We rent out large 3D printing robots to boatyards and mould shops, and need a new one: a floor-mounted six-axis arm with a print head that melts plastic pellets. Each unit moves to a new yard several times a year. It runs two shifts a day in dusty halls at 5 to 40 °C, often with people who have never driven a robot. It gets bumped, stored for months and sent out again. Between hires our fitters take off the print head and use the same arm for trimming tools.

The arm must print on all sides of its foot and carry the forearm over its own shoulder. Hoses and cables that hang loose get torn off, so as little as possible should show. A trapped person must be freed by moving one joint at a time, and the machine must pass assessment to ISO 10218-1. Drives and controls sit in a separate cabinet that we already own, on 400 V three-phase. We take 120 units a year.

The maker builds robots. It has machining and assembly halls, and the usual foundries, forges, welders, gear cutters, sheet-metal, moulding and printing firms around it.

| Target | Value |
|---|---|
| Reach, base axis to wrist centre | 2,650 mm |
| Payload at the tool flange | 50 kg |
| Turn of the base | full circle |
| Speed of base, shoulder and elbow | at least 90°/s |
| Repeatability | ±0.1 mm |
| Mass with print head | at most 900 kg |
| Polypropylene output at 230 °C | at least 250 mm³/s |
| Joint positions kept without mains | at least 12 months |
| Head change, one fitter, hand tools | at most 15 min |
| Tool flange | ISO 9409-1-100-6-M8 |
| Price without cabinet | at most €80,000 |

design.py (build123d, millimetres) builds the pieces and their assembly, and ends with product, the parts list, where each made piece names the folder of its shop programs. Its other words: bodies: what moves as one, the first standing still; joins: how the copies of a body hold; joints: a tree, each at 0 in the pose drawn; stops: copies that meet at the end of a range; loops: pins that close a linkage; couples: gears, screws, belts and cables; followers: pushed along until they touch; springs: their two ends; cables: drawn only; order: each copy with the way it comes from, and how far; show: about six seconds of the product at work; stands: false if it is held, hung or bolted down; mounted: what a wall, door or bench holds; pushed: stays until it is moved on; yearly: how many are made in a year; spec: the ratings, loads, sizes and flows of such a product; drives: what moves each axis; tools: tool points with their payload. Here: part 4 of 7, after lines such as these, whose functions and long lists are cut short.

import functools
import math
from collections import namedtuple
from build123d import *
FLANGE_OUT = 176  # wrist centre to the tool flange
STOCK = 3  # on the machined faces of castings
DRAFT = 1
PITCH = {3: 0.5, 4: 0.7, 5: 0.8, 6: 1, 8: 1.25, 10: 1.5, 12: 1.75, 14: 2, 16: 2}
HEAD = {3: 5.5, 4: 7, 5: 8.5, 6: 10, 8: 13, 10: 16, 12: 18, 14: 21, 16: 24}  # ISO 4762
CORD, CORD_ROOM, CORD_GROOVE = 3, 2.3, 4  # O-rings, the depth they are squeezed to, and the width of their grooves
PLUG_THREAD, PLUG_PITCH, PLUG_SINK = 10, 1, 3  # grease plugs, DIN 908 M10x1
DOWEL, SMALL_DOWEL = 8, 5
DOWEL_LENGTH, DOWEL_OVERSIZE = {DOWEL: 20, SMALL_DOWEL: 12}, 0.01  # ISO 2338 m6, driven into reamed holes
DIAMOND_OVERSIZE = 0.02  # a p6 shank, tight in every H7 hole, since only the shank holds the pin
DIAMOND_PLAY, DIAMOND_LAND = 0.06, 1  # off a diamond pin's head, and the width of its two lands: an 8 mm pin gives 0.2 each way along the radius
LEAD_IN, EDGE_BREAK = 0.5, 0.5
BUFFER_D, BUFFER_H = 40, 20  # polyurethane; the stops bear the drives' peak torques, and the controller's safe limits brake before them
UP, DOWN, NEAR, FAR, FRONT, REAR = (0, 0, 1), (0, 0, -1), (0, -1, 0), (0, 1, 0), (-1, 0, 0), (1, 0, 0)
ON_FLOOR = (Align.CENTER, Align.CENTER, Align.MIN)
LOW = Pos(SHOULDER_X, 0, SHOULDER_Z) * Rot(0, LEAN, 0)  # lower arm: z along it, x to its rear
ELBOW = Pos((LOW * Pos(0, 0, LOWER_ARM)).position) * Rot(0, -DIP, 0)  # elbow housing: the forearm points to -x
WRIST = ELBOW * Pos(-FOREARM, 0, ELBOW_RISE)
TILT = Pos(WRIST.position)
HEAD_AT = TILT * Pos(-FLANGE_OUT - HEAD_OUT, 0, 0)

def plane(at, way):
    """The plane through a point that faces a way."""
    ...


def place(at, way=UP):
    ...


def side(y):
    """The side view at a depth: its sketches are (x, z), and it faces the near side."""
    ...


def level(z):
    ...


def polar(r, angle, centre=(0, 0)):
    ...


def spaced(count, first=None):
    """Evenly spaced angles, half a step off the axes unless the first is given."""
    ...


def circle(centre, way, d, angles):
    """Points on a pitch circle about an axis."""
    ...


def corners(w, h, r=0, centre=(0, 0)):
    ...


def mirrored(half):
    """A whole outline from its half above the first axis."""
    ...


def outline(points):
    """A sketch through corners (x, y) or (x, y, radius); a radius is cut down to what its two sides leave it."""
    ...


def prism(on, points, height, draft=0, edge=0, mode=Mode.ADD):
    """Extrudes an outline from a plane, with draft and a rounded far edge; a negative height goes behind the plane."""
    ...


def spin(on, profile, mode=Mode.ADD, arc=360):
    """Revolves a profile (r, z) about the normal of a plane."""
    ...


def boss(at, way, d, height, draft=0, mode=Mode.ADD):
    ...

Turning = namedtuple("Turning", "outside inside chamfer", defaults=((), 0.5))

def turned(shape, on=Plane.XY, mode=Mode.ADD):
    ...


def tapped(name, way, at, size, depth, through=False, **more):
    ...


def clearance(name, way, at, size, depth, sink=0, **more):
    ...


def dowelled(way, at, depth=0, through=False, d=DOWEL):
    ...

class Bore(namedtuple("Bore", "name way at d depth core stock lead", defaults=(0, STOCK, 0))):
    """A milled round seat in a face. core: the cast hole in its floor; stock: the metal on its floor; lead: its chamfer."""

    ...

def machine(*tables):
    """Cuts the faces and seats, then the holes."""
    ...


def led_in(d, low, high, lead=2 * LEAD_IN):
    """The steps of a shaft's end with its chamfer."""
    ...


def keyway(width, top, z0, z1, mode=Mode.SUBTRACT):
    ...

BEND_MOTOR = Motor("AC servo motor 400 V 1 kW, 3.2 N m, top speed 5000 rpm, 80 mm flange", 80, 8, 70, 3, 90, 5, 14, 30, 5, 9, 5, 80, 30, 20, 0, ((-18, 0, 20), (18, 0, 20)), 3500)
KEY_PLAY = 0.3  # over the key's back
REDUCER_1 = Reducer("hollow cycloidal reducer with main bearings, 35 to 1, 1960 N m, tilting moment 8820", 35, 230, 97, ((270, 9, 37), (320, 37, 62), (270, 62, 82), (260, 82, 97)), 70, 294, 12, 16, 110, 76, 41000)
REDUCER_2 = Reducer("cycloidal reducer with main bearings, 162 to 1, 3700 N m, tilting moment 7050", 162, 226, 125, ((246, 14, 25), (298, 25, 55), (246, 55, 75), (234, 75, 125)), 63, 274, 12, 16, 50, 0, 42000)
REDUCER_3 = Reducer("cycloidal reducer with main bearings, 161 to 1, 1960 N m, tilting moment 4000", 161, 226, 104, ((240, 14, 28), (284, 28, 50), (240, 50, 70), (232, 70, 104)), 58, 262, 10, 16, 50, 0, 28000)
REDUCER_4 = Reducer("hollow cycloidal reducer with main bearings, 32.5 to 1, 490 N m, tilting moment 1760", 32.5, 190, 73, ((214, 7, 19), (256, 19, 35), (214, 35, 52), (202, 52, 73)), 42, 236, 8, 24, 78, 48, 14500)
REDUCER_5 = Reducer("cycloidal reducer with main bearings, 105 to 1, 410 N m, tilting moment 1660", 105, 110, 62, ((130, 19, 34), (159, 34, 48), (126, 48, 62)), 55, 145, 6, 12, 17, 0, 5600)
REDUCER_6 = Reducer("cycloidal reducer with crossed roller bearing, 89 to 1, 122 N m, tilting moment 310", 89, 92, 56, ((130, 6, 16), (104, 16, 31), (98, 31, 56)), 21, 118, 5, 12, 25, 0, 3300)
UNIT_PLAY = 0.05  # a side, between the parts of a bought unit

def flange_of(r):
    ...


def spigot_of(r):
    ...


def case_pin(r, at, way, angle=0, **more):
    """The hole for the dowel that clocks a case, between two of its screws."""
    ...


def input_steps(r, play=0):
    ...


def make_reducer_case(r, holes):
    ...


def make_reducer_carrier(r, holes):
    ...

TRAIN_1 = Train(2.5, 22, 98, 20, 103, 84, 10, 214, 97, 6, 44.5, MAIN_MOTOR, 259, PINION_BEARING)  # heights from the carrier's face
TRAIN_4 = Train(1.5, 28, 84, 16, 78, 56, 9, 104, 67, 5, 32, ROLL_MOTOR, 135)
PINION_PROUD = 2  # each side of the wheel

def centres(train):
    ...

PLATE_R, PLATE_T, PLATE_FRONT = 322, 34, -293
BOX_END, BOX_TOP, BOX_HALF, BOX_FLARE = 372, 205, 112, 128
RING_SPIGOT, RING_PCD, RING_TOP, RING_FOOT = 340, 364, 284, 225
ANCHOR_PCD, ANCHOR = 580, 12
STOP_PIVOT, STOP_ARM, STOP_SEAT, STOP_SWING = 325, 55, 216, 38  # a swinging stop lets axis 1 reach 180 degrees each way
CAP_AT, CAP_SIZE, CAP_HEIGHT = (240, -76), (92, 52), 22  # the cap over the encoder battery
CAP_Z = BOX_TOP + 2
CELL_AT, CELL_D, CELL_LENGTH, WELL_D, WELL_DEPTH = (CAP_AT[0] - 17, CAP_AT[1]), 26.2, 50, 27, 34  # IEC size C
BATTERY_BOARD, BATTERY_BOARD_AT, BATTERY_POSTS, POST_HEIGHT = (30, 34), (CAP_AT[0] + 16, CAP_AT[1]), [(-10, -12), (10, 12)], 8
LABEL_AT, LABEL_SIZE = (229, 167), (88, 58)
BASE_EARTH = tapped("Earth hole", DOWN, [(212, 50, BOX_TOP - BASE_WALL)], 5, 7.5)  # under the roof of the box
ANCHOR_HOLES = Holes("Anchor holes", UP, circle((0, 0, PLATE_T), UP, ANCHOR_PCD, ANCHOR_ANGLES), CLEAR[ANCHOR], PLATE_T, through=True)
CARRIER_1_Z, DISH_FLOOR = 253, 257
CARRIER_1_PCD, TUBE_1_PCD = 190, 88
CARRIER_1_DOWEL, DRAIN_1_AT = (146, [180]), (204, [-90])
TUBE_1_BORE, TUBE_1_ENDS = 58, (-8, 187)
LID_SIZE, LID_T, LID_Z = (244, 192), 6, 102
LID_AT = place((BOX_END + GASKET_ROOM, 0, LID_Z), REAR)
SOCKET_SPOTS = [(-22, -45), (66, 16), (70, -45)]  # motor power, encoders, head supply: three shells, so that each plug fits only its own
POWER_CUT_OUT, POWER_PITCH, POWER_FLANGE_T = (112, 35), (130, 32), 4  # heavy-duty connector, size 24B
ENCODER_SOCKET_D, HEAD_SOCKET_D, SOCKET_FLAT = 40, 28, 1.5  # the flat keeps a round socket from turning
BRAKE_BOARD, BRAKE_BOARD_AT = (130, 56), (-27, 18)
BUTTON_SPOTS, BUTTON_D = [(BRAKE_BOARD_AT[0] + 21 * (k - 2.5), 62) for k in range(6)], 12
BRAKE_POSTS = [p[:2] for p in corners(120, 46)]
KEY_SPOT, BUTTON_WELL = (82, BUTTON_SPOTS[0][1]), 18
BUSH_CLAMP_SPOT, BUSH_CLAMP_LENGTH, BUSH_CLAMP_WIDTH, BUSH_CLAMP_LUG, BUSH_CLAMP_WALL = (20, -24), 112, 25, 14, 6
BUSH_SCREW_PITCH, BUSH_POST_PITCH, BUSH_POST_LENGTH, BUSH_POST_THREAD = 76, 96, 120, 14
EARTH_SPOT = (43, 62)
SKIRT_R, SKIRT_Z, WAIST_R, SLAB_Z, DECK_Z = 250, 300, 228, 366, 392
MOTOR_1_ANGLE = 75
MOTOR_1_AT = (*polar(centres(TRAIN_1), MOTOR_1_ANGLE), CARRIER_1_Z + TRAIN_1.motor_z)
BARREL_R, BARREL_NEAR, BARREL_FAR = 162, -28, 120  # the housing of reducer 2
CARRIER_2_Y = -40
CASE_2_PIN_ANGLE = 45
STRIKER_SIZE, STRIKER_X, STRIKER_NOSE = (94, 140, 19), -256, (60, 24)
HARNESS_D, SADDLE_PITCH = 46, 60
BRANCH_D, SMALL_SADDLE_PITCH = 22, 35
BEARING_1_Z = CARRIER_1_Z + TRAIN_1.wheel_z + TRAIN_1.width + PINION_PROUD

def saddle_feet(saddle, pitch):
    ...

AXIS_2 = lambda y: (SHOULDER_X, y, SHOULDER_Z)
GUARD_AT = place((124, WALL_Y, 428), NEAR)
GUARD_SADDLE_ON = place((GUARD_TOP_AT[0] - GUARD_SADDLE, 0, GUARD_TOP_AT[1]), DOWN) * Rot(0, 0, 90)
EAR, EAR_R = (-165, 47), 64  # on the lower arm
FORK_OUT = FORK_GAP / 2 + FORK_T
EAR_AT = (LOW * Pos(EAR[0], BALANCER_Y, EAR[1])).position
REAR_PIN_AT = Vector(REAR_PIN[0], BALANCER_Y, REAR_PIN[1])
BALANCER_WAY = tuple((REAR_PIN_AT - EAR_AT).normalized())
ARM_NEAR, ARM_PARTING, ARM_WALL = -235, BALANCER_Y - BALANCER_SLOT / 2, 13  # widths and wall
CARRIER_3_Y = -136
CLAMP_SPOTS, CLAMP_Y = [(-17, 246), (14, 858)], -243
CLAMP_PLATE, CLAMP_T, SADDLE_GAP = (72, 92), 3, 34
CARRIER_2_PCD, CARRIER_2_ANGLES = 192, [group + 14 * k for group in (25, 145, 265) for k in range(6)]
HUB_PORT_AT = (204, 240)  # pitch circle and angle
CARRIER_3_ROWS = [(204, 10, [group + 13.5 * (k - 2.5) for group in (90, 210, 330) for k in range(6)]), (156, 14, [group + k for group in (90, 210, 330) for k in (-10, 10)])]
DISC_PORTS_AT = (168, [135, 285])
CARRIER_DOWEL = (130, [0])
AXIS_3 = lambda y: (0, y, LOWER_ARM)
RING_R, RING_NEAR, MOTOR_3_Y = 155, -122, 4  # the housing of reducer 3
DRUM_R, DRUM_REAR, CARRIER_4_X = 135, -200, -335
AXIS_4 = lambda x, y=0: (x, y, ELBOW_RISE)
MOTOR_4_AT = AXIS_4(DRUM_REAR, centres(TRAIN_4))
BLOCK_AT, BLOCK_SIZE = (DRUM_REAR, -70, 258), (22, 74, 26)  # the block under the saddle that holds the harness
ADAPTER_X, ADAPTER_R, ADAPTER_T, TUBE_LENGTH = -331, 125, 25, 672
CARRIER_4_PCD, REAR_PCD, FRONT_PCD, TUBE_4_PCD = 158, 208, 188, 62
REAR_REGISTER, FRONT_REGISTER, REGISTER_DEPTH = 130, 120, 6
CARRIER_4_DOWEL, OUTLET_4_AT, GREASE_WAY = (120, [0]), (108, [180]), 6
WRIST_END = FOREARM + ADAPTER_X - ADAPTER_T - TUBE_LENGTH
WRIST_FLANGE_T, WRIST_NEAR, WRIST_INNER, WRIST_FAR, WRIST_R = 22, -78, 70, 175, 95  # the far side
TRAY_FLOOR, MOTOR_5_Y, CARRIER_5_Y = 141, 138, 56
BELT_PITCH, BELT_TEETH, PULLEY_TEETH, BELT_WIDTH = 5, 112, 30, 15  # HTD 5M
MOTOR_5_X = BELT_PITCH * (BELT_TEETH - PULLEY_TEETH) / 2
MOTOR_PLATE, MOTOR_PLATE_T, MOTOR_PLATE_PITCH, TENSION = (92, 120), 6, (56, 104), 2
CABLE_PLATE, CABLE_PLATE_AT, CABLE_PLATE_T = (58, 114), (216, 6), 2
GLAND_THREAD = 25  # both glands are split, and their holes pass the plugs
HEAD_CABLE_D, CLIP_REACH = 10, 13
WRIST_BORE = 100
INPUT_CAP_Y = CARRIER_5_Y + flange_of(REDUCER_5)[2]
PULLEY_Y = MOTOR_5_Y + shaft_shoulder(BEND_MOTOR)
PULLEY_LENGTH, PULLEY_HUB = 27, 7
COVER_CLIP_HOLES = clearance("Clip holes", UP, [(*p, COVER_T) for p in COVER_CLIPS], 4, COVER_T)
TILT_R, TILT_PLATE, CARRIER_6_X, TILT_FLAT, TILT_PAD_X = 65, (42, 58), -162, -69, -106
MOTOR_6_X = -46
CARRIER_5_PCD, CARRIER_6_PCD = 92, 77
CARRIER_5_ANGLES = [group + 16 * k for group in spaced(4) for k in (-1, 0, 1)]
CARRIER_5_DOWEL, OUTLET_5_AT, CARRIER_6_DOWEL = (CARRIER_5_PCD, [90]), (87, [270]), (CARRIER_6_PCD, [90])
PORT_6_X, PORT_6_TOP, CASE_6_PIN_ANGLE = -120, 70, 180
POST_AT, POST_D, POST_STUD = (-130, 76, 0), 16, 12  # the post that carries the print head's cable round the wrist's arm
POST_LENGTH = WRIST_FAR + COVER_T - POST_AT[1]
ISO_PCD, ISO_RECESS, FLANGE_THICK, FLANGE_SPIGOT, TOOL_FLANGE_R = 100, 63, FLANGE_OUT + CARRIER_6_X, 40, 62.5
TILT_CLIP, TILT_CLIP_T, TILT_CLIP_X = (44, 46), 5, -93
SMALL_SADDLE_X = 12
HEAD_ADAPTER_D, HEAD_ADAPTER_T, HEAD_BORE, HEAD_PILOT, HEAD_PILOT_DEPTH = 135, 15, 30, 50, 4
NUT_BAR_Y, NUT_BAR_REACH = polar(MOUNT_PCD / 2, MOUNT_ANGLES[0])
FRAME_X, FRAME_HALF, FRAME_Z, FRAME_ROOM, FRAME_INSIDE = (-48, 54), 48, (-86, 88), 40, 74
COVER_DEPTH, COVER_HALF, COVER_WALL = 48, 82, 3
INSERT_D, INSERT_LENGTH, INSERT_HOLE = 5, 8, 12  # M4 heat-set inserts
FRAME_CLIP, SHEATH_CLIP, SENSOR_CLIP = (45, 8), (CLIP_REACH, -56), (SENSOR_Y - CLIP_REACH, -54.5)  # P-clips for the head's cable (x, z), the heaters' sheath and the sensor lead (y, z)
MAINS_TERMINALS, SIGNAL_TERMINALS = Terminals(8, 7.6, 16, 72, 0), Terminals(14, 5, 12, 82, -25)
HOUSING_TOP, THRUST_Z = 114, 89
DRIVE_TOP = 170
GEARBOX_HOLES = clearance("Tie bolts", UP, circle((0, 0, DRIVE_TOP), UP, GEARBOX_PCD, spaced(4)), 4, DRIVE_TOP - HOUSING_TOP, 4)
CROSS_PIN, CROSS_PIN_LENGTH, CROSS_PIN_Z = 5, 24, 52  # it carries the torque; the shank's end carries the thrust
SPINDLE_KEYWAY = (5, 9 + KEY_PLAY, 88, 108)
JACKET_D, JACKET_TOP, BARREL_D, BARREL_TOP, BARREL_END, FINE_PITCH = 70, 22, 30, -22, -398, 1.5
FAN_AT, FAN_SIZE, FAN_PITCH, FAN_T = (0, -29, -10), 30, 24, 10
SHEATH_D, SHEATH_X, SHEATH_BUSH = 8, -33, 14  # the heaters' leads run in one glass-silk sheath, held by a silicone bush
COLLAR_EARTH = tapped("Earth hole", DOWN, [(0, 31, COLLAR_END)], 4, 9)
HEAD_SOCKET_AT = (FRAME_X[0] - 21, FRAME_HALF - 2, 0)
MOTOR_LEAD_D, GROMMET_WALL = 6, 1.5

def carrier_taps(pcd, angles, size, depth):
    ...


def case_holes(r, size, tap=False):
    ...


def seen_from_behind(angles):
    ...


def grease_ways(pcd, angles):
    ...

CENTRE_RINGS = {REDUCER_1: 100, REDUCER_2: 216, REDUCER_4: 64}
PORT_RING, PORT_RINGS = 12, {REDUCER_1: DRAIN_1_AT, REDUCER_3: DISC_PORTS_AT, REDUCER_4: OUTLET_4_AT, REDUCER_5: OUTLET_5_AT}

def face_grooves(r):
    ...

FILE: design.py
def carrier_pin(pcd, angles, d=DOWEL):
    return dowelled(DOWN, circle((0, 0, 0), UP, pcd, seen_from_behind(angles)), d=d)


def flange_pin(r, angle):
    """A case's dowel hole goes through its flange; that of reducer 2 takes the gauge pin too."""
    d, low, high = flange_of(r)
    at, way = ((0, 0, low), DOWN) if r == REDUCER_5 else ((0, 0, high), UP)
    return case_pin(r, at, way, angle, depth=high - low, through=True)


CARRIER_PIN = carrier_pin(*CARRIER_DOWEL)
CARRIER_2_BOLTS = clearance("Bolt holes", UP, circle((0, 0, REDUCER_2.length), UP, CARRIER_2_PCD, seen_from_behind(CARRIER_2_ANGLES)), 12, REDUCER_2.length, 13)
# An anvil backs the input of reducer 5 through its carrier while the bearing is pressed on; a cap then shuts the grease in
END_CAP_D, END_CAP_WIDTH, END_CAP_WALL = 22, 7, 1.5
END_CAP_SEAT = Bore("Seat of the sealing cap", DOWN, (0, 0, 0), END_CAP_D, END_CAP_WIDTH + LEAD_IN, lead=LEAD_IN)
ANVIL_WAY = Bore("Way for the anvil", DOWN, (0, 0, 0), END_CAP_D - 2, input_steps(REDUCER_5)[0][1])
CARRIER_CUTS = {
    REDUCER_1: [carrier_taps(CARRIER_1_PCD, spaced(16), 12, 26), carrier_pin(*CARRIER_1_DOWEL), grease_ways(*DRAIN_1_AT)],
    REDUCER_2: [CARRIER_2_BOLTS, CARRIER_PIN, grease_ways(HUB_PORT_AT[0], HUB_PORT_AT[1:])],
    REDUCER_3: [*[carrier_taps(pcd, seen_from_behind(angles), size, 25) for pcd, size, angles in CARRIER_3_ROWS], CARRIER_PIN, grease_ways(*DISC_PORTS_AT)],
    REDUCER_4: [carrier_taps(CARRIER_4_PCD, spaced(12), 10, 20), carrier_pin(*CARRIER_4_DOWEL), grease_ways(*OUTLET_4_AT)],
    REDUCER_5: [carrier_taps(CARRIER_5_PCD, seen_from_behind(CARRIER_5_ANGLES), 6, 16), carrier_pin(*CARRIER_5_DOWEL, SMALL_DOWEL), grease_ways(*OUTLET_5_AT), END_CAP_SEAT, ANVIL_WAY],
    REDUCER_6: [carrier_taps(CARRIER_6_PCD, spaced(6, 0), 6, 16), Bore("Pilot", DOWN, (0, 0, 0), FLANGE_SPIGOT, 4, lead=0.5), carrier_pin(*CARRIER_6_DOWEL, SMALL_DOWEL)],
}
CASE_CUTS = {r: case_holes(r, r.flange_screw, r == REDUCER_2) for r in CARRIER_CUTS}
CASE_PIN_ANGLES = {REDUCER_2: -CASE_2_PIN_ANGLE, REDUCER_6: CASE_6_PIN_ANGLE}
INPUT_5_SEAT, INPUT_5_END = PULLEY_Y - CARRIER_5_Y, MOTOR_5_Y + BEND_MOTOR.shaft_length - CARRIER_5_Y
KEY_LENGTH = 12  # DIN 6885 A
INPUT_KEY_AT = place((BEND_MOTOR.key_top - BEND_MOTOR.key, 0, INPUT_5_SEAT + 1 + KEY_LENGTH / 2), REAR)
INPUT_5_TAP = tapped("Centre hole", UP, [(0, 0, INPUT_5_END)], 5, 13)


def make_case(r):
    return make_reducer_case(r, [CASE_CUTS[r], flange_pin(r, CASE_PIN_ANGLES.get(r, 0))])


def make_carrier(r):
    return make_reducer_carrier(r, CARRIER_CUTS[r] + face_grooves(r))


def make_key():
    with BuildPart() as key:
        with BuildSketch():
            SlotOverall(KEY_LENGTH, BEND_MOTOR.key, rotation=90)
        extrude(amount=BEND_MOTOR.key)
    return key.part


def make_input_shaft():
    """The input of reducer 5 ends like the motor's shaft, so that both pulleys have the same bore."""
    m, r = BEND_MOTOR, REDUCER_5
    with BuildPart() as shaft:
        turned(Turning(input_steps(r) + led_in(r.input + 0.01, r.length, INPUT_5_SEAT, LEAD_IN) + led_in(m.shaft - 0.01, INPUT_5_SEAT, INPUT_5_END), chamfer=0))
        add(INPUT_KEY_AT * make_key(), mode=Mode.SUBTRACT)
        machine([INPUT_5_TAP])
    return shaft.part


# ---------------------------------------------------------------- Belt drive of axis 5
PULLEY_R = PULLEY_TEETH * BELT_PITCH / 2 / math.pi
PULLEY_FLANGE_T, PULLEY_GROOVE, BELT_BACK, BELT_LAND = 1.5, 2.16, 1.17, 0.57
BELT_TOOTH = [(0.58, 1.94), (1.07, 1.6), (1.44, 0.97), (1.8, 0)]  # half a tooth: along the belt, and under the land
BELT_Y = PULLEY_Y + (PULLEY_HUB + PULLEY_LENGTH) / 2
END_WASHER_T = 1.5


def make_pulley(flange_t=PULLEY_FLANGE_T):
    """Only the motor's pulley has flanges, so that the belt slides onto the other."""
    tip, m = PULLEY_R - BELT_LAND, BEND_MOTOR
    low, high = PULLEY_HUB + flange_t, PULLEY_LENGTH - flange_t
    steps = [(22, 0, PULLEY_HUB), (51, PULLEY_HUB, low), (2 * tip, low, high), (51, high, PULLEY_LENGTH)]
    with BuildPart() as pulley:
        turned(Turning([step for step in steps if step[1] < step[2]], [(m.shaft, 0, PULLEY_LENGTH)], 0))
        with BuildSketch(level(low)):
            with PolarLocations(tip, PULLEY_TEETH):
                add(outline([(0.3, 1.63), (-PULLEY_GROOVE, 1.53, 1.45), (-PULLEY_GROOVE, -1.53, 1.45), (0.3, -1.63)]))
        extrude(amount=high - low, mode=Mode.SUBTRACT)
        keyway(m.key, m.key_top + KEY_PLAY, 0, PULLEY_LENGTH)
    return pulley.part


def belt_point(along, out):
    """A point of the belt, measured from the top of the reducer's pulley and out from the pitch line."""
    half = BELT_PITCH * BELT_TEETH / 2
    s, r = along % half, PULLEY_R + out
    x, y = (s, r) if s < MOTOR_5_X else polar(r, 90 - math.degrees((s - MOTOR_5_X) / PULLEY_R), (MOTOR_5_X, 0))
    return (x, y) if along < half else (MOTOR_5_X - x, -y)


def make_belt():
    tooth = [(-u, depth) for u, depth in reversed(BELT_TOOTH)] + BELT_TOOTH
    with BuildPart() as belt:
        with BuildSketch():
            with Locations((MOTOR_5_X / 2, 0)):
                SlotCenterToCenter(MOTOR_5_X, 2 * (PULLEY_R + BELT_BACK))
            Polygon(*[belt_point((k + 0.5) * BELT_PITCH + u, -BELT_LAND - depth) for k in range(BELT_TEETH) for u, depth in tooth][::-1], align=None, mode=Mode.SUBTRACT)
        extrude(amount=BELT_WIDTH / 2, both=True)
    return belt.part


# ---------------------------------------------------------------- Standard parts
KEY_SIZE = {3: 2.5, 4: 3, 5: 4, 6: 5, 8: 6, 10: 8, 12: 10, 14: 12, 16: 14}
LOW_HEADS = {("ISO7380", 3): (5.7, 1.65, 2), ("ISO7380", 5): (9.5, 2.75, 3), ("ISO7045", 3): (5.6, 2.4, 2), ("TAPPING", 2.9): (5.5, 2.4, 2)}
WASHERS = {5: (5.3, 10, 1), 8: (8.4, 16, 1.6), 12: (13, 24, 2.5)}  # ISO 7089
LARGE_WASHER = (6.4, 18, 1.6)  # ISO 7093
ANCHOR_LENGTH, NUT_HEIGHT = 70, 10.8  # the anchors go on 110 into the concrete; they end at the floor
SADDLE_T, SADDLE_WIDTH, CLIP_WIDTH = 1.5, 14, 12
NUTS = {4: (7, 3.2), 5: (8, 4.7)}  # ISO 4032


def hexagon(across, z0, z1, mode=Mode.ADD):
    prism(level(z0), [polar(across / math.sqrt(3), angle) for angle in spaced(6)], z1 - z0, mode=mode)


def rings(outside, inside=()):
    with BuildPart() as part:
        turned(Turning(outside, inside, 0))
    return part.part


@functools.cache
def make_screw(standard, size, length):
    d, h, key = LOW_HEADS.get((standard, size)) or (HEAD[size], size, KEY_SIZE[size])
    crown = [(d / 2, 0.9 * h), (d / 2 - 0.1 * h, h)] if standard == "ISO4762" else [(d / 2, 0.2 * h), (0.4 * d, h, 0.6 * h)]
    with BuildPart() as screw:
        spin(Plane.XY, [(0, -length), (size / 2 - 0.4, -length), (size / 2, 0.4 - length), (size / 2, 0), (d / 2, 0), *crown, (0, h)])
        hexagon(key, 0.45 * h, h, Mode.SUBTRACT)
    return screw.part


def make_set_screw(size, length):
    with BuildPart() as screw:
        turned(Turning([(size - 1.2, -length, 0.6 - length, size), (size, 0.6 - length, 0)], chamfer=0))
        hexagon(size / 2, -0.6 * size, 0, Mode.SUBTRACT)
    return screw.part


def make_spring_pin():
    with BuildPart() as pin:
        turned(Turning([(CROSS_PIN - 0.8, -CROSS_PIN_LENGTH, 1 - CROSS_PIN_LENGTH, CROSS_PIN), (CROSS_PIN, 1 - CROSS_PIN_LENGTH, 0)], [(CROSS_PIN - 2, -CROSS_PIN_LENGTH, 0)], 0))
        keyway(0.4, CROSS_PIN, -CROSS_PIN_LENGTH, 0)
    return pin.part


@functools.cache
def make_diamond_pin(d):
    """A round shank below z = 0, and above it a head that bears only on two lands, toward +y and -y."""
    half = DOWEL_LENGTH[d] / 2
    with BuildPart() as pin:
        turned(Turning(led_in(d - DIAMOND_PLAY, 0, half), chamfer=0))
        land = math.sqrt((d - DIAMOND_PLAY) ** 2 - DIAMOND_LAND**2) / 2
        prism(Plane.XY, mirrored([(0.4 * d, 0), (DIAMOND_LAND / 2, land), (0, d / 2 + LEAD_IN), (-DIAMOND_LAND / 2, land), (-0.4 * d, 0)]), half, mode=Mode.INTERSECT)
        turned(Turning(led_in(d + DIAMOND_OVERSIZE, 0, half, LEAD_IN), chamfer=0), plane((0, 0, 0), DOWN))
    return pin.part


def make_washer(bore, d, t):
    return rings([(d, 0, t)], [(bore, 0, t)])


def make_nut(bore, across, height):
    with BuildPart() as nut:
        hexagon(across, 0, height)
        turned(Turning([(across * 1.155, 0, height)], [(bore, 0, height)], min(0.075 * across, height / 7)), mode=Mode.INTERSECT)
    return nut.part


def make_bearing_ring(bore, d, width, outer):
    middle, play = (bore + d) / 2, UNIT_PLAY * outer
    low, high = width / 4 - play, 3 * width / 4 + play
    track = [(middle + 2 * play, 0, low), (middle + width / 2 + 2 * play, low, high), (middle + 2 * play, high, width)]
    return rings([(d, 0, width)], track) if outer else rings(track, [(bore, 0, width)])


def make_o_ring(bore):
    with BuildPart() as ring:
        Torus((bore + CORD) / 2, CORD / 2)
    return ring.part


def make_lip_seal(shaft, bore, width):
    """DIN 3760 A: the air side on z = 0."""
    r, room = shaft / 2, (bore - shaft) / 2
    shell = [(0.93, 0), (1, 0.1), (1, 0.9), (0.93, 1), (0.72, 1), (0.72, 0.28)]
    lip = [(0.3, 0.28), (0.3, 0.56), (0.4, 0.66), (0.36, 0.95), (0.23, 0.95), (0, 0.72), (0.2, 0.28), (0.22, 0)]
    with BuildPart() as seal:
        spin(Plane.XY, [(r + a * room, b * width) for a, b in shell] + [(r + a * width, b * width) for a, b in lip])
    return seal.part


def make_end_cap():
    """Its open side on z = 0."""
    with BuildPart() as cap:
        turned(Turning([(END_CAP_D, 0, END_CAP_WIDTH)]))
        boss((0, 0, 0), UP, END_CAP_D - 2 * END_CAP_WALL, END_CAP_WIDTH - END_CAP_WALL, mode=Mode.SUBTRACT)
    return cap.part


def make_grease_plug():
    with BuildPart() as plug:
        turned(Turning([(PLUG_THREAD, -8, 0), (14, 0, PLUG_SINK)], chamfer=0.4))
        hexagon(5, PLUG_SINK - 5, PLUG_SINK, Mode.SUBTRACT)
    return plug.part


def make_buffer():
    with BuildPart() as buffer:
        spin(Plane.XY, [(0, -14), (4, -14), (4, 0), (BUFFER_D / 2, 0), (BUFFER_D / 2, BUFFER_H, 3), (0, BUFFER_H)])
    return buffer.part


def make_standoff():
    with BuildPart() as standoff:
        hexagon(5.5, 0, POST_HEIGHT)
        boss((0, 0, 0), DOWN, 3, 6)
        boss((0, 0, POST_HEIGHT), DOWN, 3, 6, mode=Mode.SUBTRACT)
    return standoff.part


def make_bush_post():
    with BuildPart() as post:
        hexagon(10, 0, BUSH_POST_LENGTH)
        for z, way in ((0, UP), (BUSH_POST_LENGTH, DOWN)):
            boss((0, 0, z), way, 6, BUSH_POST_THREAD, mode=Mode.SUBTRACT)
    return post.part


def make_saddle(d, pitch, screw, width):
    """A two-hole saddle clamp over a sleeve along y."""
    r, foot, t = d / 2, pitch / 2 + 1.2 * screw, SADDLE_T
    half = [(foot, 0), (foot, t), (r + t, t, 0.3), (r + t, d + t, r + t - 0.2), (-r - t, d + t, r + t - 0.2), (-r - t, t, 0.3), (-foot, t), (-foot, 0)]
    with BuildPart() as saddle:
        prism(side(width / 2), half + [(-r, 0, 1.5), (-r, d, r - 0.2), (r, d, r - 0.2), (r, 0, 1.5)], width)
        machine([clearance("Screw holes", UP, [(x * pitch / 2, 0, t) for x in (-1, 1)], screw, t)])
    return saddle.part


def clip_height(d):
    """From a P-clip's foot to the middle of its cable."""
    return d / 2 + SADDLE_T + 0.1


def make_p_clip(d, screw):
    """Its screw at the origin, the cable along x."""
    with BuildPart() as clip:
        prism(Plane.XY, corners(CLIP_WIDTH, CLIP_REACH + 6, 2, (0, 3 - CLIP_REACH / 2)), 2 * SADDLE_T)
        boss((-CLIP_WIDTH / 2, -CLIP_REACH, clip_height(d)), REAR, d + 2 * SADDLE_T, CLIP_WIDTH)
        boss((-CLIP_WIDTH / 2, -CLIP_REACH, clip_height(d)), REAR, d, CLIP_WIDTH, mode=Mode.SUBTRACT)
        machine([clearance("Screw hole", UP, [(0, 0, 2 * SADDLE_T)], screw, 2 * SADDLE_T)])
    return clip.part


def make_receptacle(d):
    """A keyed circular socket with its flange on z = 0."""
    with BuildPart() as socket:
        turned(Turning([(d - 4, -26, -16), (d, -16, 0), (d + 9, 0, 3), (d - 2, 3, 22)]))
        boss((0, 0, 22), DOWN, d - 7, 14, mode=Mode.SUBTRACT)
        prism(level(8), corners(3, 3, centre=(0, d / 2 - 4)), 14)
        prism(Plane.XY, corners(d, d, centre=(0, SOCKET_FLAT - d)), -16, mode=Mode.SUBTRACT)
    return socket.part


def make_power_socket():
    """A bulkhead housing with its flange on z = 0, six contact modules and the pegs for the hood's levers."""
    with BuildPart() as socket:
        prism(Plane.XY, corners(140, 43, 4), POWER_FLANGE_T)
        prism(Plane.XY, corners(120, 43, 5), 28)
        for x in (-35, 35):
            boss((x, -26, 16), FAR, 7, 52)
        prism(level(12), corners(*POWER_CUT_OUT, 3), 16, mode=Mode.SUBTRACT)
        with GridLocations(14.7, 0, 6, 1):
            Box(14.2, 34, 44)
        machine([clearance("Screw holes", UP, [(x, y, POWER_FLANGE_T) for x, y, r in corners(*POWER_PITCH)], 4, POWER_FLANGE_T)])
    return socket.part


def make_button(keyed=False):
    """A key switch has the same body, and a slot in a taller bezel."""
    with BuildPart() as button:
        turned(Turning([(10, -18, -12), (BUTTON_D, -12, 0)] + ([(14, 0, 5)] if keyed else [(14, 0, 1.5), (9, 1.5, 1.8)]), chamfer=0))
        if keyed:
            prism(level(5), corners(1.6, 6), -14, mode=Mode.SUBTRACT)
        for x in (-2.5, 2.5):
            prism(level(-18), corners(0.5, 2.2, centre=(x, 0)), -5)
    return button.part


GLAND_ELBOW = 22  # the elbow's bend, and its height over the plate


def make_elbow_gland():
    """Its thread points down, and the sleeve leaves toward -x."""
    with BuildPart() as gland:
        hexagon(30, 0, 5)
        boss((0, 0, -10), UP, GLAND_THREAD, GLAND_ELBOW + 10)
        with Locations((0, 0, GLAND_ELBOW)):
            Sphere(GLAND_THREAD / 2 + 1)
        turned(Turning([(GLAND_THREAD, 0, 16), (30, 16, 34)], chamfer=1.5), plane((0, 0, GLAND_ELBOW), FRONT))
        boss((0, 0, -10), UP, 19, GLAND_ELBOW + 17, mode=Mode.SUBTRACT)
        boss((7, 0, GLAND_ELBOW), FRONT, 18, 20, mode=Mode.SUBTRACT)
        boss((-13, 0, GLAND_ELBOW), FRONT, BRANCH_D + 0.4, 21, mode=Mode.SUBTRACT)
    return gland.part


def make_gland():
    with BuildPart() as gland:
        turned(Turning([(GLAND_THREAD, -10, 0), (26, 0, 18), (26, 18, 23, 18)], chamfer=0))
        hexagon(30, 0, 6)
        boss((0, 0, -10), UP, HEAD_CABLE_D + 0.2, 33, mode=Mode.SUBTRACT)
    return gland.part


def make_grommet(d):
    """Its groove holds the wall from z = 0 down."""
    waist, lip = d + 2 * GROMMET_WALL, d + 2 * GROMMET_WALL + 3
    return rings([(lip, -COVER_WALL - 1.5, -COVER_WALL), (waist, -COVER_WALL, 0), (lip, 0, 1.5)], [(d, -COVER_WALL - 1.5, 1.5)])


# A bush grips the cables of axis 1 behind the lid, and a nylon mouth at each end of the tube keeps them off its rims
BASE_CABLES = [(12, 8, 18), (8, 20, 9), (12, -8, 18), (8, -20, 9), (16, 1, -2), (13, -16, -5), (10, 17, -4)]  # diameter and place in the tube


def make_base_bush():
    with BuildPart() as bush:
        turned(Turning([(TUBE_1_BORE + 2, 0, BUSH_CLAMP_WIDTH)], chamfer=1.5))
        for d, x, y in BASE_CABLES:
            boss((x, y, 0), UP, d, BUSH_CLAMP_WIDTH, mode=Mode.SUBTRACT)
    return bush.part


def make_tube_mouth():
    r = TUBE_1_BORE / 2
    with BuildPart() as mouth:
        spin(Plane.XY, [(r - 1.5, -14), (r + 0.02, -14, 0.6), (r + 0.02, 0), (r + 7, 0), (r + 7, 4, 2), (r - 1.5, 4, 6)])
    return mouth.part


# The bush that grips the forearm's cables at the wrist, so that they twist in the tube and not at their plugs
BUSH_END, BUSH_LENGTH, BUSH_ASIDE, BUSH_SQUEEZE = WRIST_END + REGISTER_DEPTH, 15, -10, 3
FOREARM_CABLES = [(8, -9, -7), (6, 1, -12), (8, -10, 5), (6, -1, 12), (HEAD_CABLE_D, 10, 0)]  # diameter and place in the bundle
# Each has a coupling in the bush: the wrist is wired on the bench, and the halves pass the tube of axis 4 one by one
COUPLING_D, HEAD_COUPLING_D, COUPLING_NECK, COUPLING_X = 20, 23, 16, (BUSH_END - 20, BUSH_END + 40)
COUPLING_SPOTS = [(2.3 * y + BUSH_ASIDE, 2.3 * z) for d, y, z in FOREARM_CABLES]


def make_coupling(d):
    length = COUPLING_X[1] - COUPLING_X[0]
    return rings([(COUPLING_NECK, 0, 20), (d, 20, length - 20), (COUPLING_NECK, length - 20, length)], [(HEAD_CABLE_D, 0, length)])


def make_cable_bush():
    with BuildPart() as bush:
        turned(Turning([(WRIST_BORE + BUSH_SQUEEZE, BUSH_END - BUSH_LENGTH, BUSH_END)], chamfer=2), plane((0, 0, 0), REAR))
        for y, z in COUPLING_SPOTS:
            boss((BUSH_END, y, z), FRONT, COUPLING_NECK - 1, BUSH_LENGTH, mode=Mode.SUBTRACT)
    return bush.part


LUG_T, LOCK_WASHER_T, LUG_LENGTH = 0.8, 0.6, 19


def make_earth_lug(size):
    """A ring terminal with its barrel toward -x."""
    with BuildPart() as lug:
        boss((0, 0, 0), UP, 2 * size, LUG_T)
        prism(Plane.XY, corners(LUG_LENGTH - 4, 4, centre=(2 - LUG_LENGTH / 2, 0)), LUG_T)
        boss((-LUG_LENGTH, 0, 2.4), REAR, 4.6, 9)
        Hole(size / 2 + 0.15)
    return lug.part


def make_label():
    with BuildPart() as label:
        prism(Plane.XY, corners(*LABEL_SIZE, 4), 0.3)
    return label.part


# ---------------------------------------------------------------- Bought units of the print head
PANCAKE, PANCAKE_Z, GEARBOX_D, DRIVE_SHAFT = 84, 145, 64, 14
THRUST_T, THRUST_BALL, THRUST_BALLS, THRUST_PCD = 11, 6.35, 14, 33.5  # 51105
HEATER_D, FAN_BORE, FAN_HUB = 38, 27.6, 16
TERMINAL_EAR, TERMINAL_HEIGHT = 3, 13


def drive_steps(play=0):
    return [(DRIVE_SHAFT - 0.02 + 2 * play, 86, 120 - play), (44 + 2 * play, 120 - play, 138 + play)]


def make_gear_motor_case():
    with BuildPart() as case:
        turned(Turning([(39.98, HOUSING_TOP - 3 + 0.3, HOUSING_TOP), (GEARBOX_D + 6, HOUSING_TOP, HOUSING_TOP + 9), (GEARBOX_D, HOUSING_TOP + 9, PANCAKE_Z)], chamfer=1))
        prism(level(PANCAKE_Z), corners(PANCAKE, PANCAKE, 22), DRIVE_TOP - PANCAKE_Z, edge=2)
        turned(Turning(drive_steps(UNIT_PLAY), chamfer=0), mode=Mode.SUBTRACT)
        machine([GEARBOX_HOLES])
    return case.part


def make_gear_motor_output():
    with BuildPart() as output:
        turned(Turning(drive_steps(), chamfer=0))
        keyway(SPINDLE_KEYWAY[0] - 0.02, SPINDLE_KEYWAY[1] - KEY_PLAY, SPINDLE_KEYWAY[2] + 1, SPINDLE_KEYWAY[3] - 1, Mode.ADD)
    return output.part


def make_thrust_housing_washer():
    with BuildPart() as washer:
        turned(Turning([(42, THRUST_T - 3.7, THRUST_T)], [(26, THRUST_T - 3.7, THRUST_T)], 0))
        with Locations((0, 0, THRUST_T / 2 - 0.1)):
            Torus(THRUST_PCD / 2, 0.52 * THRUST_BALL, mode=Mode.SUBTRACT)
    return washer.part


def make_thrust_shaft_washer():
    """With the balls and their cage."""
    with BuildPart() as washer:
        turned(Turning([(41.8, 0, 3.7)], [(25, 0, 3.7)], 0))
        with Locations((0, 0, THRUST_T / 2)):
            with PolarLocations(THRUST_PCD / 2, THRUST_BALLS):
                Sphere(THRUST_BALL / 2)
        turned(Turning([(THRUST_PCD + 7.4, 4.4, 6.6)], [(THRUST_PCD - 7.4, 4.4, 6.6)], 0))
    return washer.part


def make_band(length, outside, box):
    """A band that clamps round the barrel, with its lugs at +x and its terminal box at -x."""
    with BuildPart() as band:
        boss((0, 0, 0), UP, outside, length)
        prism(level(0.1 * length), corners(12, 9, 2, (outside / 2 + 2, 0)), 0.8 * length)
        prism(level(length - box), corners(12, 14, 2, (-outside / 2 - 3, 0)), box)
        boss((0, 0, 0), UP, BARREL_D, length, mode=Mode.SUBTRACT)
    return band.part


def make_fan_frame():
    with BuildPart() as frame:
        prism(Plane.XY, corners(FAN_SIZE, FAN_SIZE, 2.5), FAN_T)
        Hole(FAN_BORE / 2)
        boss((0, 0, 0), UP, FAN_HUB, 2)
        boss((0, 0, 0), UP, 3, 7)
        with PolarLocations(FAN_BORE / 4 + 1, 3, -90):
            Box(FAN_BORE / 2, 2.5, 2, align=ON_FLOOR)
        with GridLocations(FAN_PITCH, FAN_PITCH, 2, 2):
            Hole(1.6)
    return frame.part


def make_fan_rotor():
    with BuildPart() as rotor:
        with PolarLocations(9.5, 7):
            with Locations(Location((0, 0, 5.9), (40, 0, 0))):
                Box(6.5, 7.5, 0.8)
        boss((0, 0, 2.1), UP, FAN_HUB, 7.4)
        boss((0, 0, 2.1), UP, 3.06, 5, mode=Mode.SUBTRACT)
    return rotor.part


def make_terminal_block(t):
    with BuildPart() as block:
        prism(Plane.XY, corners(t.width, t.screws + 9, 2), TERMINAL_EAR)
        prism(Plane.XY, corners(t.width, t.poles * t.pitch), TERMINAL_HEIGHT)
        with Locations((0, 0, TERMINAL_HEIGHT)):
            with GridLocations(t.width / 2, t.pitch, 2, t.poles):
                Hole(0.3 * t.pitch, 5)
        with GridLocations(0, t.screws, 1, 2):
            Hole(1.6)
    return block.part


# ---------------------------------------------------------------- Where everything lies
def gearing(on, train, angle):
    """The places of a spur pair's sleeve, pinion and rotor, with a tooth of the wheel in a gap of the pinion."""
    sleeve = on * Rot(0, 0, angle)
    pinion = sleeve * Pos(centres(train), 0, train.wheel_z - PINION_PROUD) * Rot(0, 0, 180 / train.pinion)
    return sleeve, pinion, pinion * Pos(0, 0, train.motor_z - train.wheel_z + PINION_PROUD) * Rot(180, 0, 0)


def on(frame, *tables, lift=0):
    """The seats of hole tables on a piece that lies in a frame."""
    return [frame * seat for table in tables for seat in table.seats(lift)]


def untwisted(points):
    """Frames that follow a line of points back from its upright end, without turning about it."""
    points, across, frames = [Vector(p) for p in points], Vector(REAR), []
    ahead = [(b - a).normalized() for a, b in zip(points, points[1:])]
    for at, a, b in reversed(list(zip(points, ahead[:1] + ahead, ahead + ahead[-1:]))):
        along = (a + b).normalized()
        across -= along * across.dot(along)
        frames.insert(0, Plane(at, across, along).location)
    return frames


def halves(clamp, *seats):
    return [at * half for at in seats for half in (HERE, Pos(0, 0, 2 * clamp.height) * FLIP)]


HERE = Location()
FLIP = Rot(180, 0, 0)
REDUCER_1_AT = Pos(0, 0, CARRIER_1_Z)
CASE_2_AT, CARRIER_2_AT = place(AXIS_2(CARRIER_2_Y), FAR), LOW * place((0, CARRIER_2_Y, 0), FAR)
CASE_3_AT, CARRIER_3_AT = ELBOW * place((0, CARRIER_3_Y, 0), FAR), LOW * place(AXIS_3(CARRIER_3_Y), FAR)
REDUCER_4_AT = ELBOW * place(AXIS_4(CARRIER_4_X), REAR)
CASE_5_AT, CARRIER_5_AT = WRIST * place((0, CARRIER_5_Y, 0), FAR), TILT * place((0, CARRIER_5_Y, 0), FAR)
REDUCER_6_AT = TILT * place((CARRIER_6_X, 0, 0), REAR)
SLEEVE_1_AT, PINION_1_AT, ROTOR_1_AT = gearing(REDUCER_1_AT, TRAIN_1, MOTOR_1_ANGLE)
SLEEVE_4_AT, PINION_4_AT, ROTOR_4_AT = gearing(REDUCER_4_AT, TRAIN_4, 0)
WHEEL_1_AT, WHEEL_4_AT = SLEEVE_1_AT * Pos(0, 0, TRAIN_1.wheel_z), SLEEVE_4_AT * Pos(0, 0, TRAIN_4.wheel_z)
MOTOR_1, BEARING_1_AT = place(MOTOR_1_AT, DOWN), Pos(*MOTOR_1_AT[:2], BEARING_1_Z)
ROTOR_2_AT = place(AXIS_2(BARREL_FAR), NEAR)
MOTOR_2 = ROTOR_2_AT * Rot(0, 0, 180)
MOTOR_3 = ELBOW * place((0, MOTOR_3_Y, 0), NEAR)
MOTOR_4 = ELBOW * place(MOTOR_4_AT, FRONT) * Rot(0, 0, 180)
MOTOR_5 = WRIST * place((MOTOR_5_X, MOTOR_5_Y, 0), FAR)
MOTOR_6 = TILT * place((MOTOR_6_X, 0, 0), FRONT)
TUBE_1_AT, STOP_AT, STRIKER_AT = Pos(0, 0, RING_FOOT), Pos(STOP_PIVOT, 0, STOP_SEAT), Pos(STRIKER_X, 0, SKIRT_Z - STRIKER_SIZE[2])
BRAKE_BOARD_ON = LID_AT * Pos(*BRAKE_BOARD_AT, -POST_HEIGHT) * FLIP
BUSH_CLAMPS_AT = [LID_AT * Pos(*BUSH_CLAMP_SPOT, -BUSH_POST_LENGTH - BUSH_CLAMP_WIDTH) * Rot(0, 0, turn) for turn in (0, 180)]
# From the bush the harness lies in a slack loop round the base and rises freely through the tube. Each cable has over 1.1 m between its clamps,
# so half a turn of axis 1 twists it by 160 degrees a metre at most, where robot cable bears 180, and the loop gives the length that it needs to wind
LOOP_WAY = [(174, 6, 75), (132, -34, 71), (114, -87, 66), (95, -141, 61), (56, -182, 53), (3, -200, 42), (-54, -192, 42), (-99, -157, 42), (-122, -105, 44), (-117, -49, 56), (-89, -5, 78), (-47, 16, 111), (-10, 10, 155)]
LOOP = untwisted([(BUSH_CLAMPS_AT[0] * Pos(0, 0, z)).position for z in (BUSH_CLAMP_WIDTH, 0, -5)] + LOOP_WAY + [(0, 0, z) for z in (205, RING_FOOT, RING_TOP)])
BATTERY_BOARD_ON, CELL_ON, CAP_ON = Pos(*BATTERY_BOARD_AT, CAP_Z + POST_HEIGHT), Pos(*CELL_AT, CAP_Z - WELL_DEPTH), Pos(*CAP_AT, CAP_Z)
LABEL_ON = place((LABEL_AT[0], -BOX_HALF + (LABEL_AT[1] + STOCK) * math.tan(math.radians(DRAFT)), LABEL_AT[1]), NEAR) * Rot(-DRAFT, 0, 0)
KEEPERS_AT = [place(REAR_PIN_AT + Vector(way) * FORK_OUT, way) for way in (NEAR, FAR)]
PIVOT_CAP_AT = LOW * place((EAR[0], ARM_NEAR + 2, EAR[1]), NEAR)
CYLINDER_AT, ROD_AT = place(EAR_AT, BALANCER_WAY), place(REAR_PIN_AT, BALANCER_WAY)
CLAMPS_AT = [LOW * place((x, CLAMP_Y, z), NEAR) for x, z in CLAMP_SPOTS]
BLOCK_ON = ELBOW * place(BLOCK_AT, REAR)
ADAPTER_AT = ELBOW * place(AXIS_4(ADAPTER_X), FRONT)
TUBE_AT, TUBE_4_AT = ADAPTER_AT * Pos(0, 0, ADAPTER_T), ADAPTER_AT * Pos(0, 0, ADAPTER_T + REGISTER_DEPTH)
# In the forearm tube the cables lie in a slack spiral, which takes the twist of axis 4 and lets the wrist be drawn off to reach its couplings
SPIRAL_R, SPIRAL_TURNS, SPIRAL_START, SPIRAL_LENGTH, SPIRAL_STEPS = 46, 3, 70, 460, 30

SPIRAL_WAY = [(*polar(SPIRAL_R * math.sin(math.pi * t), 360 * SPIRAL_TURNS * t), SPIRAL_START + SPIRAL_LENGTH * t) for k in range(SPIRAL_STEPS + 1) for t in [k / SPIRAL_STEPS]]
SPIRAL = untwisted([(0, 0, 0), *SPIRAL_WAY, (0, 0, TUBE_LENGTH)])[1:-1]
INPUT_CAP_AT, COVER_AT = WRIST * place((0, INPUT_CAP_Y, 0), FAR), WRIST * place((0, WRIST_FAR, 0), FAR)
PULLEYS_AT = [WRIST * place((x, PULLEY_Y, 0), FAR) for x in (0, MOTOR_5_X)]
CABLE_PLATE_ON = WRIST * place((CABLE_PLATE_AT[0], WRIST_NEAR, CABLE_PLATE_AT[1]), NEAR)
WRIST_CLIP_AT = TILT * place((TILT_CLIP_X, TILT_FLAT, 5), NEAR)
TOOL_FLANGE_AT, HEAD_ADAPTER_AT = TILT * place((CARRIER_6_X, 0, 0), FRONT), TILT * place((-FLANGE_OUT, 0, 0), FRONT)
HEAD_PLATE_AT = HEAD_ADAPTER_AT * Pos(0, 0, HEAD_ADAPTER_T)
NUT_BARS_AT = [HEAD_AT * place((FRAME_ROOM, way * NUT_BAR_Y, 0), REAR) for way in (-1, 1)]
FAN_ON = HEAD_AT * place(FAN_AT, NEAR)
TERMINALS_ON = [HEAD_AT * place((FRAME_X[0], block.y, 0), FRONT) for block in (MAINS_TERMINALS, SIGNAL_TERMINALS)]
HEAD_SOCKET_ON = HEAD_AT * place(HEAD_SOCKET_AT, FAR)
SHROUDS_AT = [HEAD_AT, HEAD_AT * Rot(0, 0, 180)]
SOCKETS_AT = [LID_AT * Pos(*spot, LID_T) for spot in SOCKET_SPOTS]
*BUTTONS_AT, KEY_SWITCH_AT = [LID_AT * Pos(*spot, LID_T) for spot in (*BUTTON_SPOTS, KEY_SPOT)]

# ---------------------------------------------------------------- Small bought parts: the body that carries them, their places and their entry
ORANGE, BLACK, ZINC, RUBBER = "#e88600 paint", "blackened steel", "zinc steel", "black rubber"
# Cap screws are of class 12.9, and those that go into metal are set with medium thread locker
Small = namedtuple("Small", "body make places length entry")


def screws(body, size, length, seats, finish=BLACK, standard="ISO4762"):
    name = f"{standard} {'M' * (standard != 'TAPPING')}{size}x{length}"
    return Small(body, lambda: make_screw(standard, size, length), seats, length, {"bought": name, "finish": finish})


def unit(name, material, finish, grams, threads=()):
    return {"bought": name, "material": material, "finish": finish, "grams": round(grams, 1), **({"threads": list(threads)} if threads else {})}


def thread(d, pitch, z0, z1, male=True):
    return {"male": male, "d": d, "pitch": pitch, "from": [0, 0, z0], "to": [0, 0, z1]}


def plugs(body, seats):
    return Small(body, make_grease_plug, seats, 8, unit("screw plug M10x1 with captive seal, hexagon socket 5", "mild steel S235", ORANGE, 7.3, [thread(PLUG_THREAD, PLUG_PITCH, 0, -8)]))


def dowels(body, seats, d=DOWEL):
    length = DOWEL_LENGTH[d]
    return Small(body, lambda: rings([(d + DOWEL_OVERSIZE, 0, length)]), [seat * Pos(0, 0, -length / 2) for seat in seats], length, {"bought": f"ISO2338 {d}x{length}"})


def diamond(body, frame, hole, axis):
    """The pin that clocks a piece which a spigot or a round dowel centres: the lands stand square to the radius from that axis."""
    seat, d = on(frame, hole)[0], hole.d
    centre = (seat.inverse() * axis).position
    name = f"diamond locating pin, hardened, shank {d} p6, head {d - DIAMOND_PLAY:g}, {DOWEL_LENGTH[d]} long"
    return Small(body, lambda: make_diamond_pin(d), [seat * Rot(0, 0, math.degrees(math.atan2(centre.Y, centre.X)))], DOWEL_LENGTH[d], unit(name, "bearing steel 100Cr6", "ground steel", 0.0048 * d**2 * DOWEL_LENGTH[d]))


def o_ring(body, bore, *places):
    return Small(body, lambda: make_o_ring(bore), places, 0, {"bought": f"ORING {bore}x{CORD}"})


def case_ring(body, r, at):
    return o_ring(body, spigot_of(r)[0] - 5, at * Pos(0, 0, r.groove))


def tube_ring(body, seat, at):
    return o_ring(body, seat[0] - 5, at * Pos(0, 0, sum(seat[1:]) / 2))


def centre_ring(body, r, at):
    return o_ring(body, CENTRE_RINGS[r], at * place((0, 0, CORD_ROOM / 2), DOWN))


def port_rings(body, r, at):
    return o_ring(body, PORT_RING, *[at * place(p + (0, 0, CORD_ROOM / 2), DOWN) for p in grease_ways(*PORT_RINGS[r]).at])


def saddles(body, seats, d=HARNESS_D, pitch=SADDLE_PITCH, screw=5):
    return Small(body, lambda: make_saddle(d, pitch, screw, SADDLE_WIDTH), seats, d + 4, unit(f"two-hole saddle clamp for {d} mm conduit", "steel DC01", ZINC, 0.52 * d))


def p_clips(body, seats, d=HEAD_CABLE_D, screw=4):
    return Small(body, lambda: make_p_clip(d, screw), seats, 14, unit(f"rubber-lined P-clip for a {d} mm cable, {CLIP_WIDTH} wide", "steel DC01", ZINC, 0.6 * d))


def over_clips(seats):
    return [seat * Pos(0, 0, 2 * SADDLE_T) for seat in seats]


def nuts(body, size, seats):
    return Small(body, lambda: make_nut(size, *NUTS[size]), seats, 10, {"bought": f"ISO4032 M{size}", "finish": ZINC})


def sleeves(body, d, bore, length, seats, finish=ZINC):
    grams = 0.0062 * (d**2 - bore**2) * length
    return Small(body, lambda: rings([(d, -length, 0)], [(bore, -length, 0)]), seats, length, unit(f"steel spacer sleeve {d} x {bore} x {length}", "mild steel S235", finish, grams))


def clamp_screws(clamp, length, *seats):
    return screws("turret", 4, length, [foot * Pos(0, 0, 2 * clamp.height) for seat in seats for foot in saddle_feet(seat, clamp.pitch)], ZINC)


def inserts(*tables):
    return Small("flange", lambda: rings([(INSERT_D, -INSERT_LENGTH, 0)], [(4, -INSERT_LENGTH, 0)]), on(HEAD_AT, *tables), INSERT_LENGTH, {"bought": f"INSERT M4x{INSERT_LENGTH}"})


def couplings(d, spots, poles, grams):
    places = [WRIST * place((COUPLING_X[0], *p), REAR) for p in spots]
    return Small("forearm", lambda: make_coupling(d), places, 30, unit(f"in-line plug and socket on a cable, {d} mm, with coding key, {poles}", "PA6", "black plastic", grams))


def collar_bush(d, way):
    return Small("flange", lambda: rings([(way.d + 0.3, -SHEATH_BUSH, 0)], [(d, -SHEATH_BUSH, 0)]), on(HEAD_AT, way), SHEATH_BUSH, unit(f"silicone cable bush {d} x {way.d} x {SHEATH_BUSH}", "silicone", RUBBER, 0.075 * d))


def grommet(at, way, d):
    return Small("flange", lambda: make_grommet(d), [HEAD_AT * place(at, way)], 6, unit(f"rubber grommet for a {d} mm cable and a {COVER_WALL} mm wall", "rubber", RUBBER, 0.07 * d))


def motor_ring(body, m, at):
    return o_ring(body, m.pilot - 2 * CORD, at * Pos(0, 0, m.pilot_length + CORD_ROOM / 2) * FLIP)


def seal_grams(shaft, bore, width):
    return 0.0022 * (bore**2 - shaft**2) * width * math.pi / 4


def lip_seal(body, shaft, bore, width, at, compound="NBR"):
    return Small(body, lambda: make_lip_seal(shaft, bore, width), [at], width, unit(f"rotary shaft seal {shaft} x {bore} x {width}, type A, {compound.lower()}", f"rubber {compound}", RUBBER, seal_grams(shaft, bore, width)))


def washers(body, size, seats):
    return Small(body, lambda: make_washer(*WASHERS[size]), seats, 0, {"bought": f"ISO7089 M{size}"})


def end_washer(body, at):
    return Small(body, lambda: make_washer(5.3, 20, END_WASHER_T), [at * Pos(0, 0, PULLEY_LENGTH)], 0, unit("fender washer 5.3 x 20 x 1.5", "mild steel S235", ZINC, 3.4))


def buffers(body, seats):
    return Small(body, make_buffer, seats, 14, unit(f"polyurethane stop buffer {BUFFER_D} x {BUFFER_H}, 95 Shore A, one stud M8", "polyurethane rubber", RUBBER, 52, [thread(8, PITCH[8], 0, -14)]))


def locknuts(body, d, pitch, across, height, seats, finish="nickel"):
    return Small(body, lambda: make_nut(d, across, height), seats, 20, unit(f"panel nut M{d} x {pitch}", "brass", finish, 0.0085 * (0.87 * across**2 - 0.79 * d**2) * height, [thread(d, pitch, 0, height, False)]))


def standoffs(seats):
    threads = [thread(3, PITCH[3], 0, -6), thread(3, PITCH[3], POST_HEIGHT, POST_HEIGHT - 6, False)]
    return Small("base", make_standoff, seats, 6, unit("male-female hexagon standoff M3 x 8 + 6, 5.5 across flats, brass", "brass", "brass", 1.7, threads))


def lock_washer(body, size, at):
    return Small(body, lambda: make_washer(size + 0.3, 2 * size, LOCK_WASHER_T), [at], 20, unit(f"serrated lock washer DIN 6798 A M{size}", "spring steel", ZINC, 0.05 * size))


def earth_lug(body, size, at):
    return Small(body, lambda: make_earth_lug(size), [at * Pos(0, 0, LOCK_WASHER_T)], 20, unit(f"ring terminal lug M{size}, 2.5 mm2, for the earth wire", "copper", "tin", 1.2))


def end_screw(body, train, at, length):
    m = train.motor
    return screws(body, m.end_screw, length, [at * place((0, 0, m.end_screw + 1), DOWN)])


SADDLES_AT = [clamp * Pos(0, y * SADDLE_GAP / 2, CLAMP_T) for clamp in CLAMPS_AT for y in (-1, 1)]
SMALL_SADDLE_AT = WRIST_CLIP_AT * Pos(SMALL_SADDLE_X, 0, TILT_CLIP_T) * Rot(0, 0, 90)
BRAKE_POSTS_AT = [LID_AT * place((BRAKE_BOARD_AT[0] + x, BRAKE_BOARD_AT[1] + y, 0), DOWN) for x, y in BRAKE_POSTS]
BATTERY_POSTS_AT = [BATTERY_BOARD_ON * Pos(x, y, -POST_HEIGHT) for x, y in BATTERY_POSTS]
MOTOR_PLATE_SEATS = [MOTOR_5 * Pos(x, y, MOTOR_PLATE_T) for x, y, r in corners(*MOTOR_PLATE_PITCH)]
EARTH_AT, HEAD_EARTH_AT = LID_AT * place((*EARTH_SPOT, 0), DOWN) * Rot(0, 0, 180), on(HEAD_AT, COLLAR_EARTH)[0]
BASE_EARTH_AT = on(HERE, BASE_EARTH)[0] * Rot(0, 0, 180)
OVER_LUG = Pos(0, 0, LOCK_WASHER_T + LUG_T)
GUARD_SADDLE_AT = GUARD_AT * GUARD_SADDLE_ON
CABLE_POST_AT = TILT * place(POST_AT, FAR)
COVER_CLIPS_AT, POST_CLIP_AT = on(COVER_AT, COVER_CLIP_HOLES), CABLE_POST_AT * Pos(0, 0, POST_LENGTH) * Rot(0, 0, 180)
FRAME_CLIP_AT = HEAD_AT * place((FRAME_CLIP[0], FRAME_HALF, FRAME_CLIP[1]), FAR) * Rot(0, 0, 180)
SHEATH_CLIP_AT, SENSOR_CLIP_AT = (HEAD_AT * place((FRAME_X[0], *clip), FRONT) * Rot(0, 0, turn) for clip, turn in ((SHEATH_CLIP, -90), (SENSOR_CLIP, 90)))
HEAD_POLES = "4 poles of 400 V 10 A in a chamber of their own, earth, 14 of 60 V, of which 2 bear 10 A"
SMALL = {
    "Anchor": Small("base", lambda: rings([(ANCHOR, -ANCHOR_LENGTH, 0)]), on(HERE, ANCHOR_HOLES, lift=ANCHOR_LENGTH - PLATE_T), ANCHOR_LENGTH, unit(f"bonded anchor stud M{ANCHOR}, its part above the floor", "steel", ZINC, 62, [thread(ANCHOR, PITCH[ANCHOR], 0, -40)])),
    "Anchor washer": washers("base", ANCHOR, on(HERE, ANCHOR_HOLES))._replace(length=40),
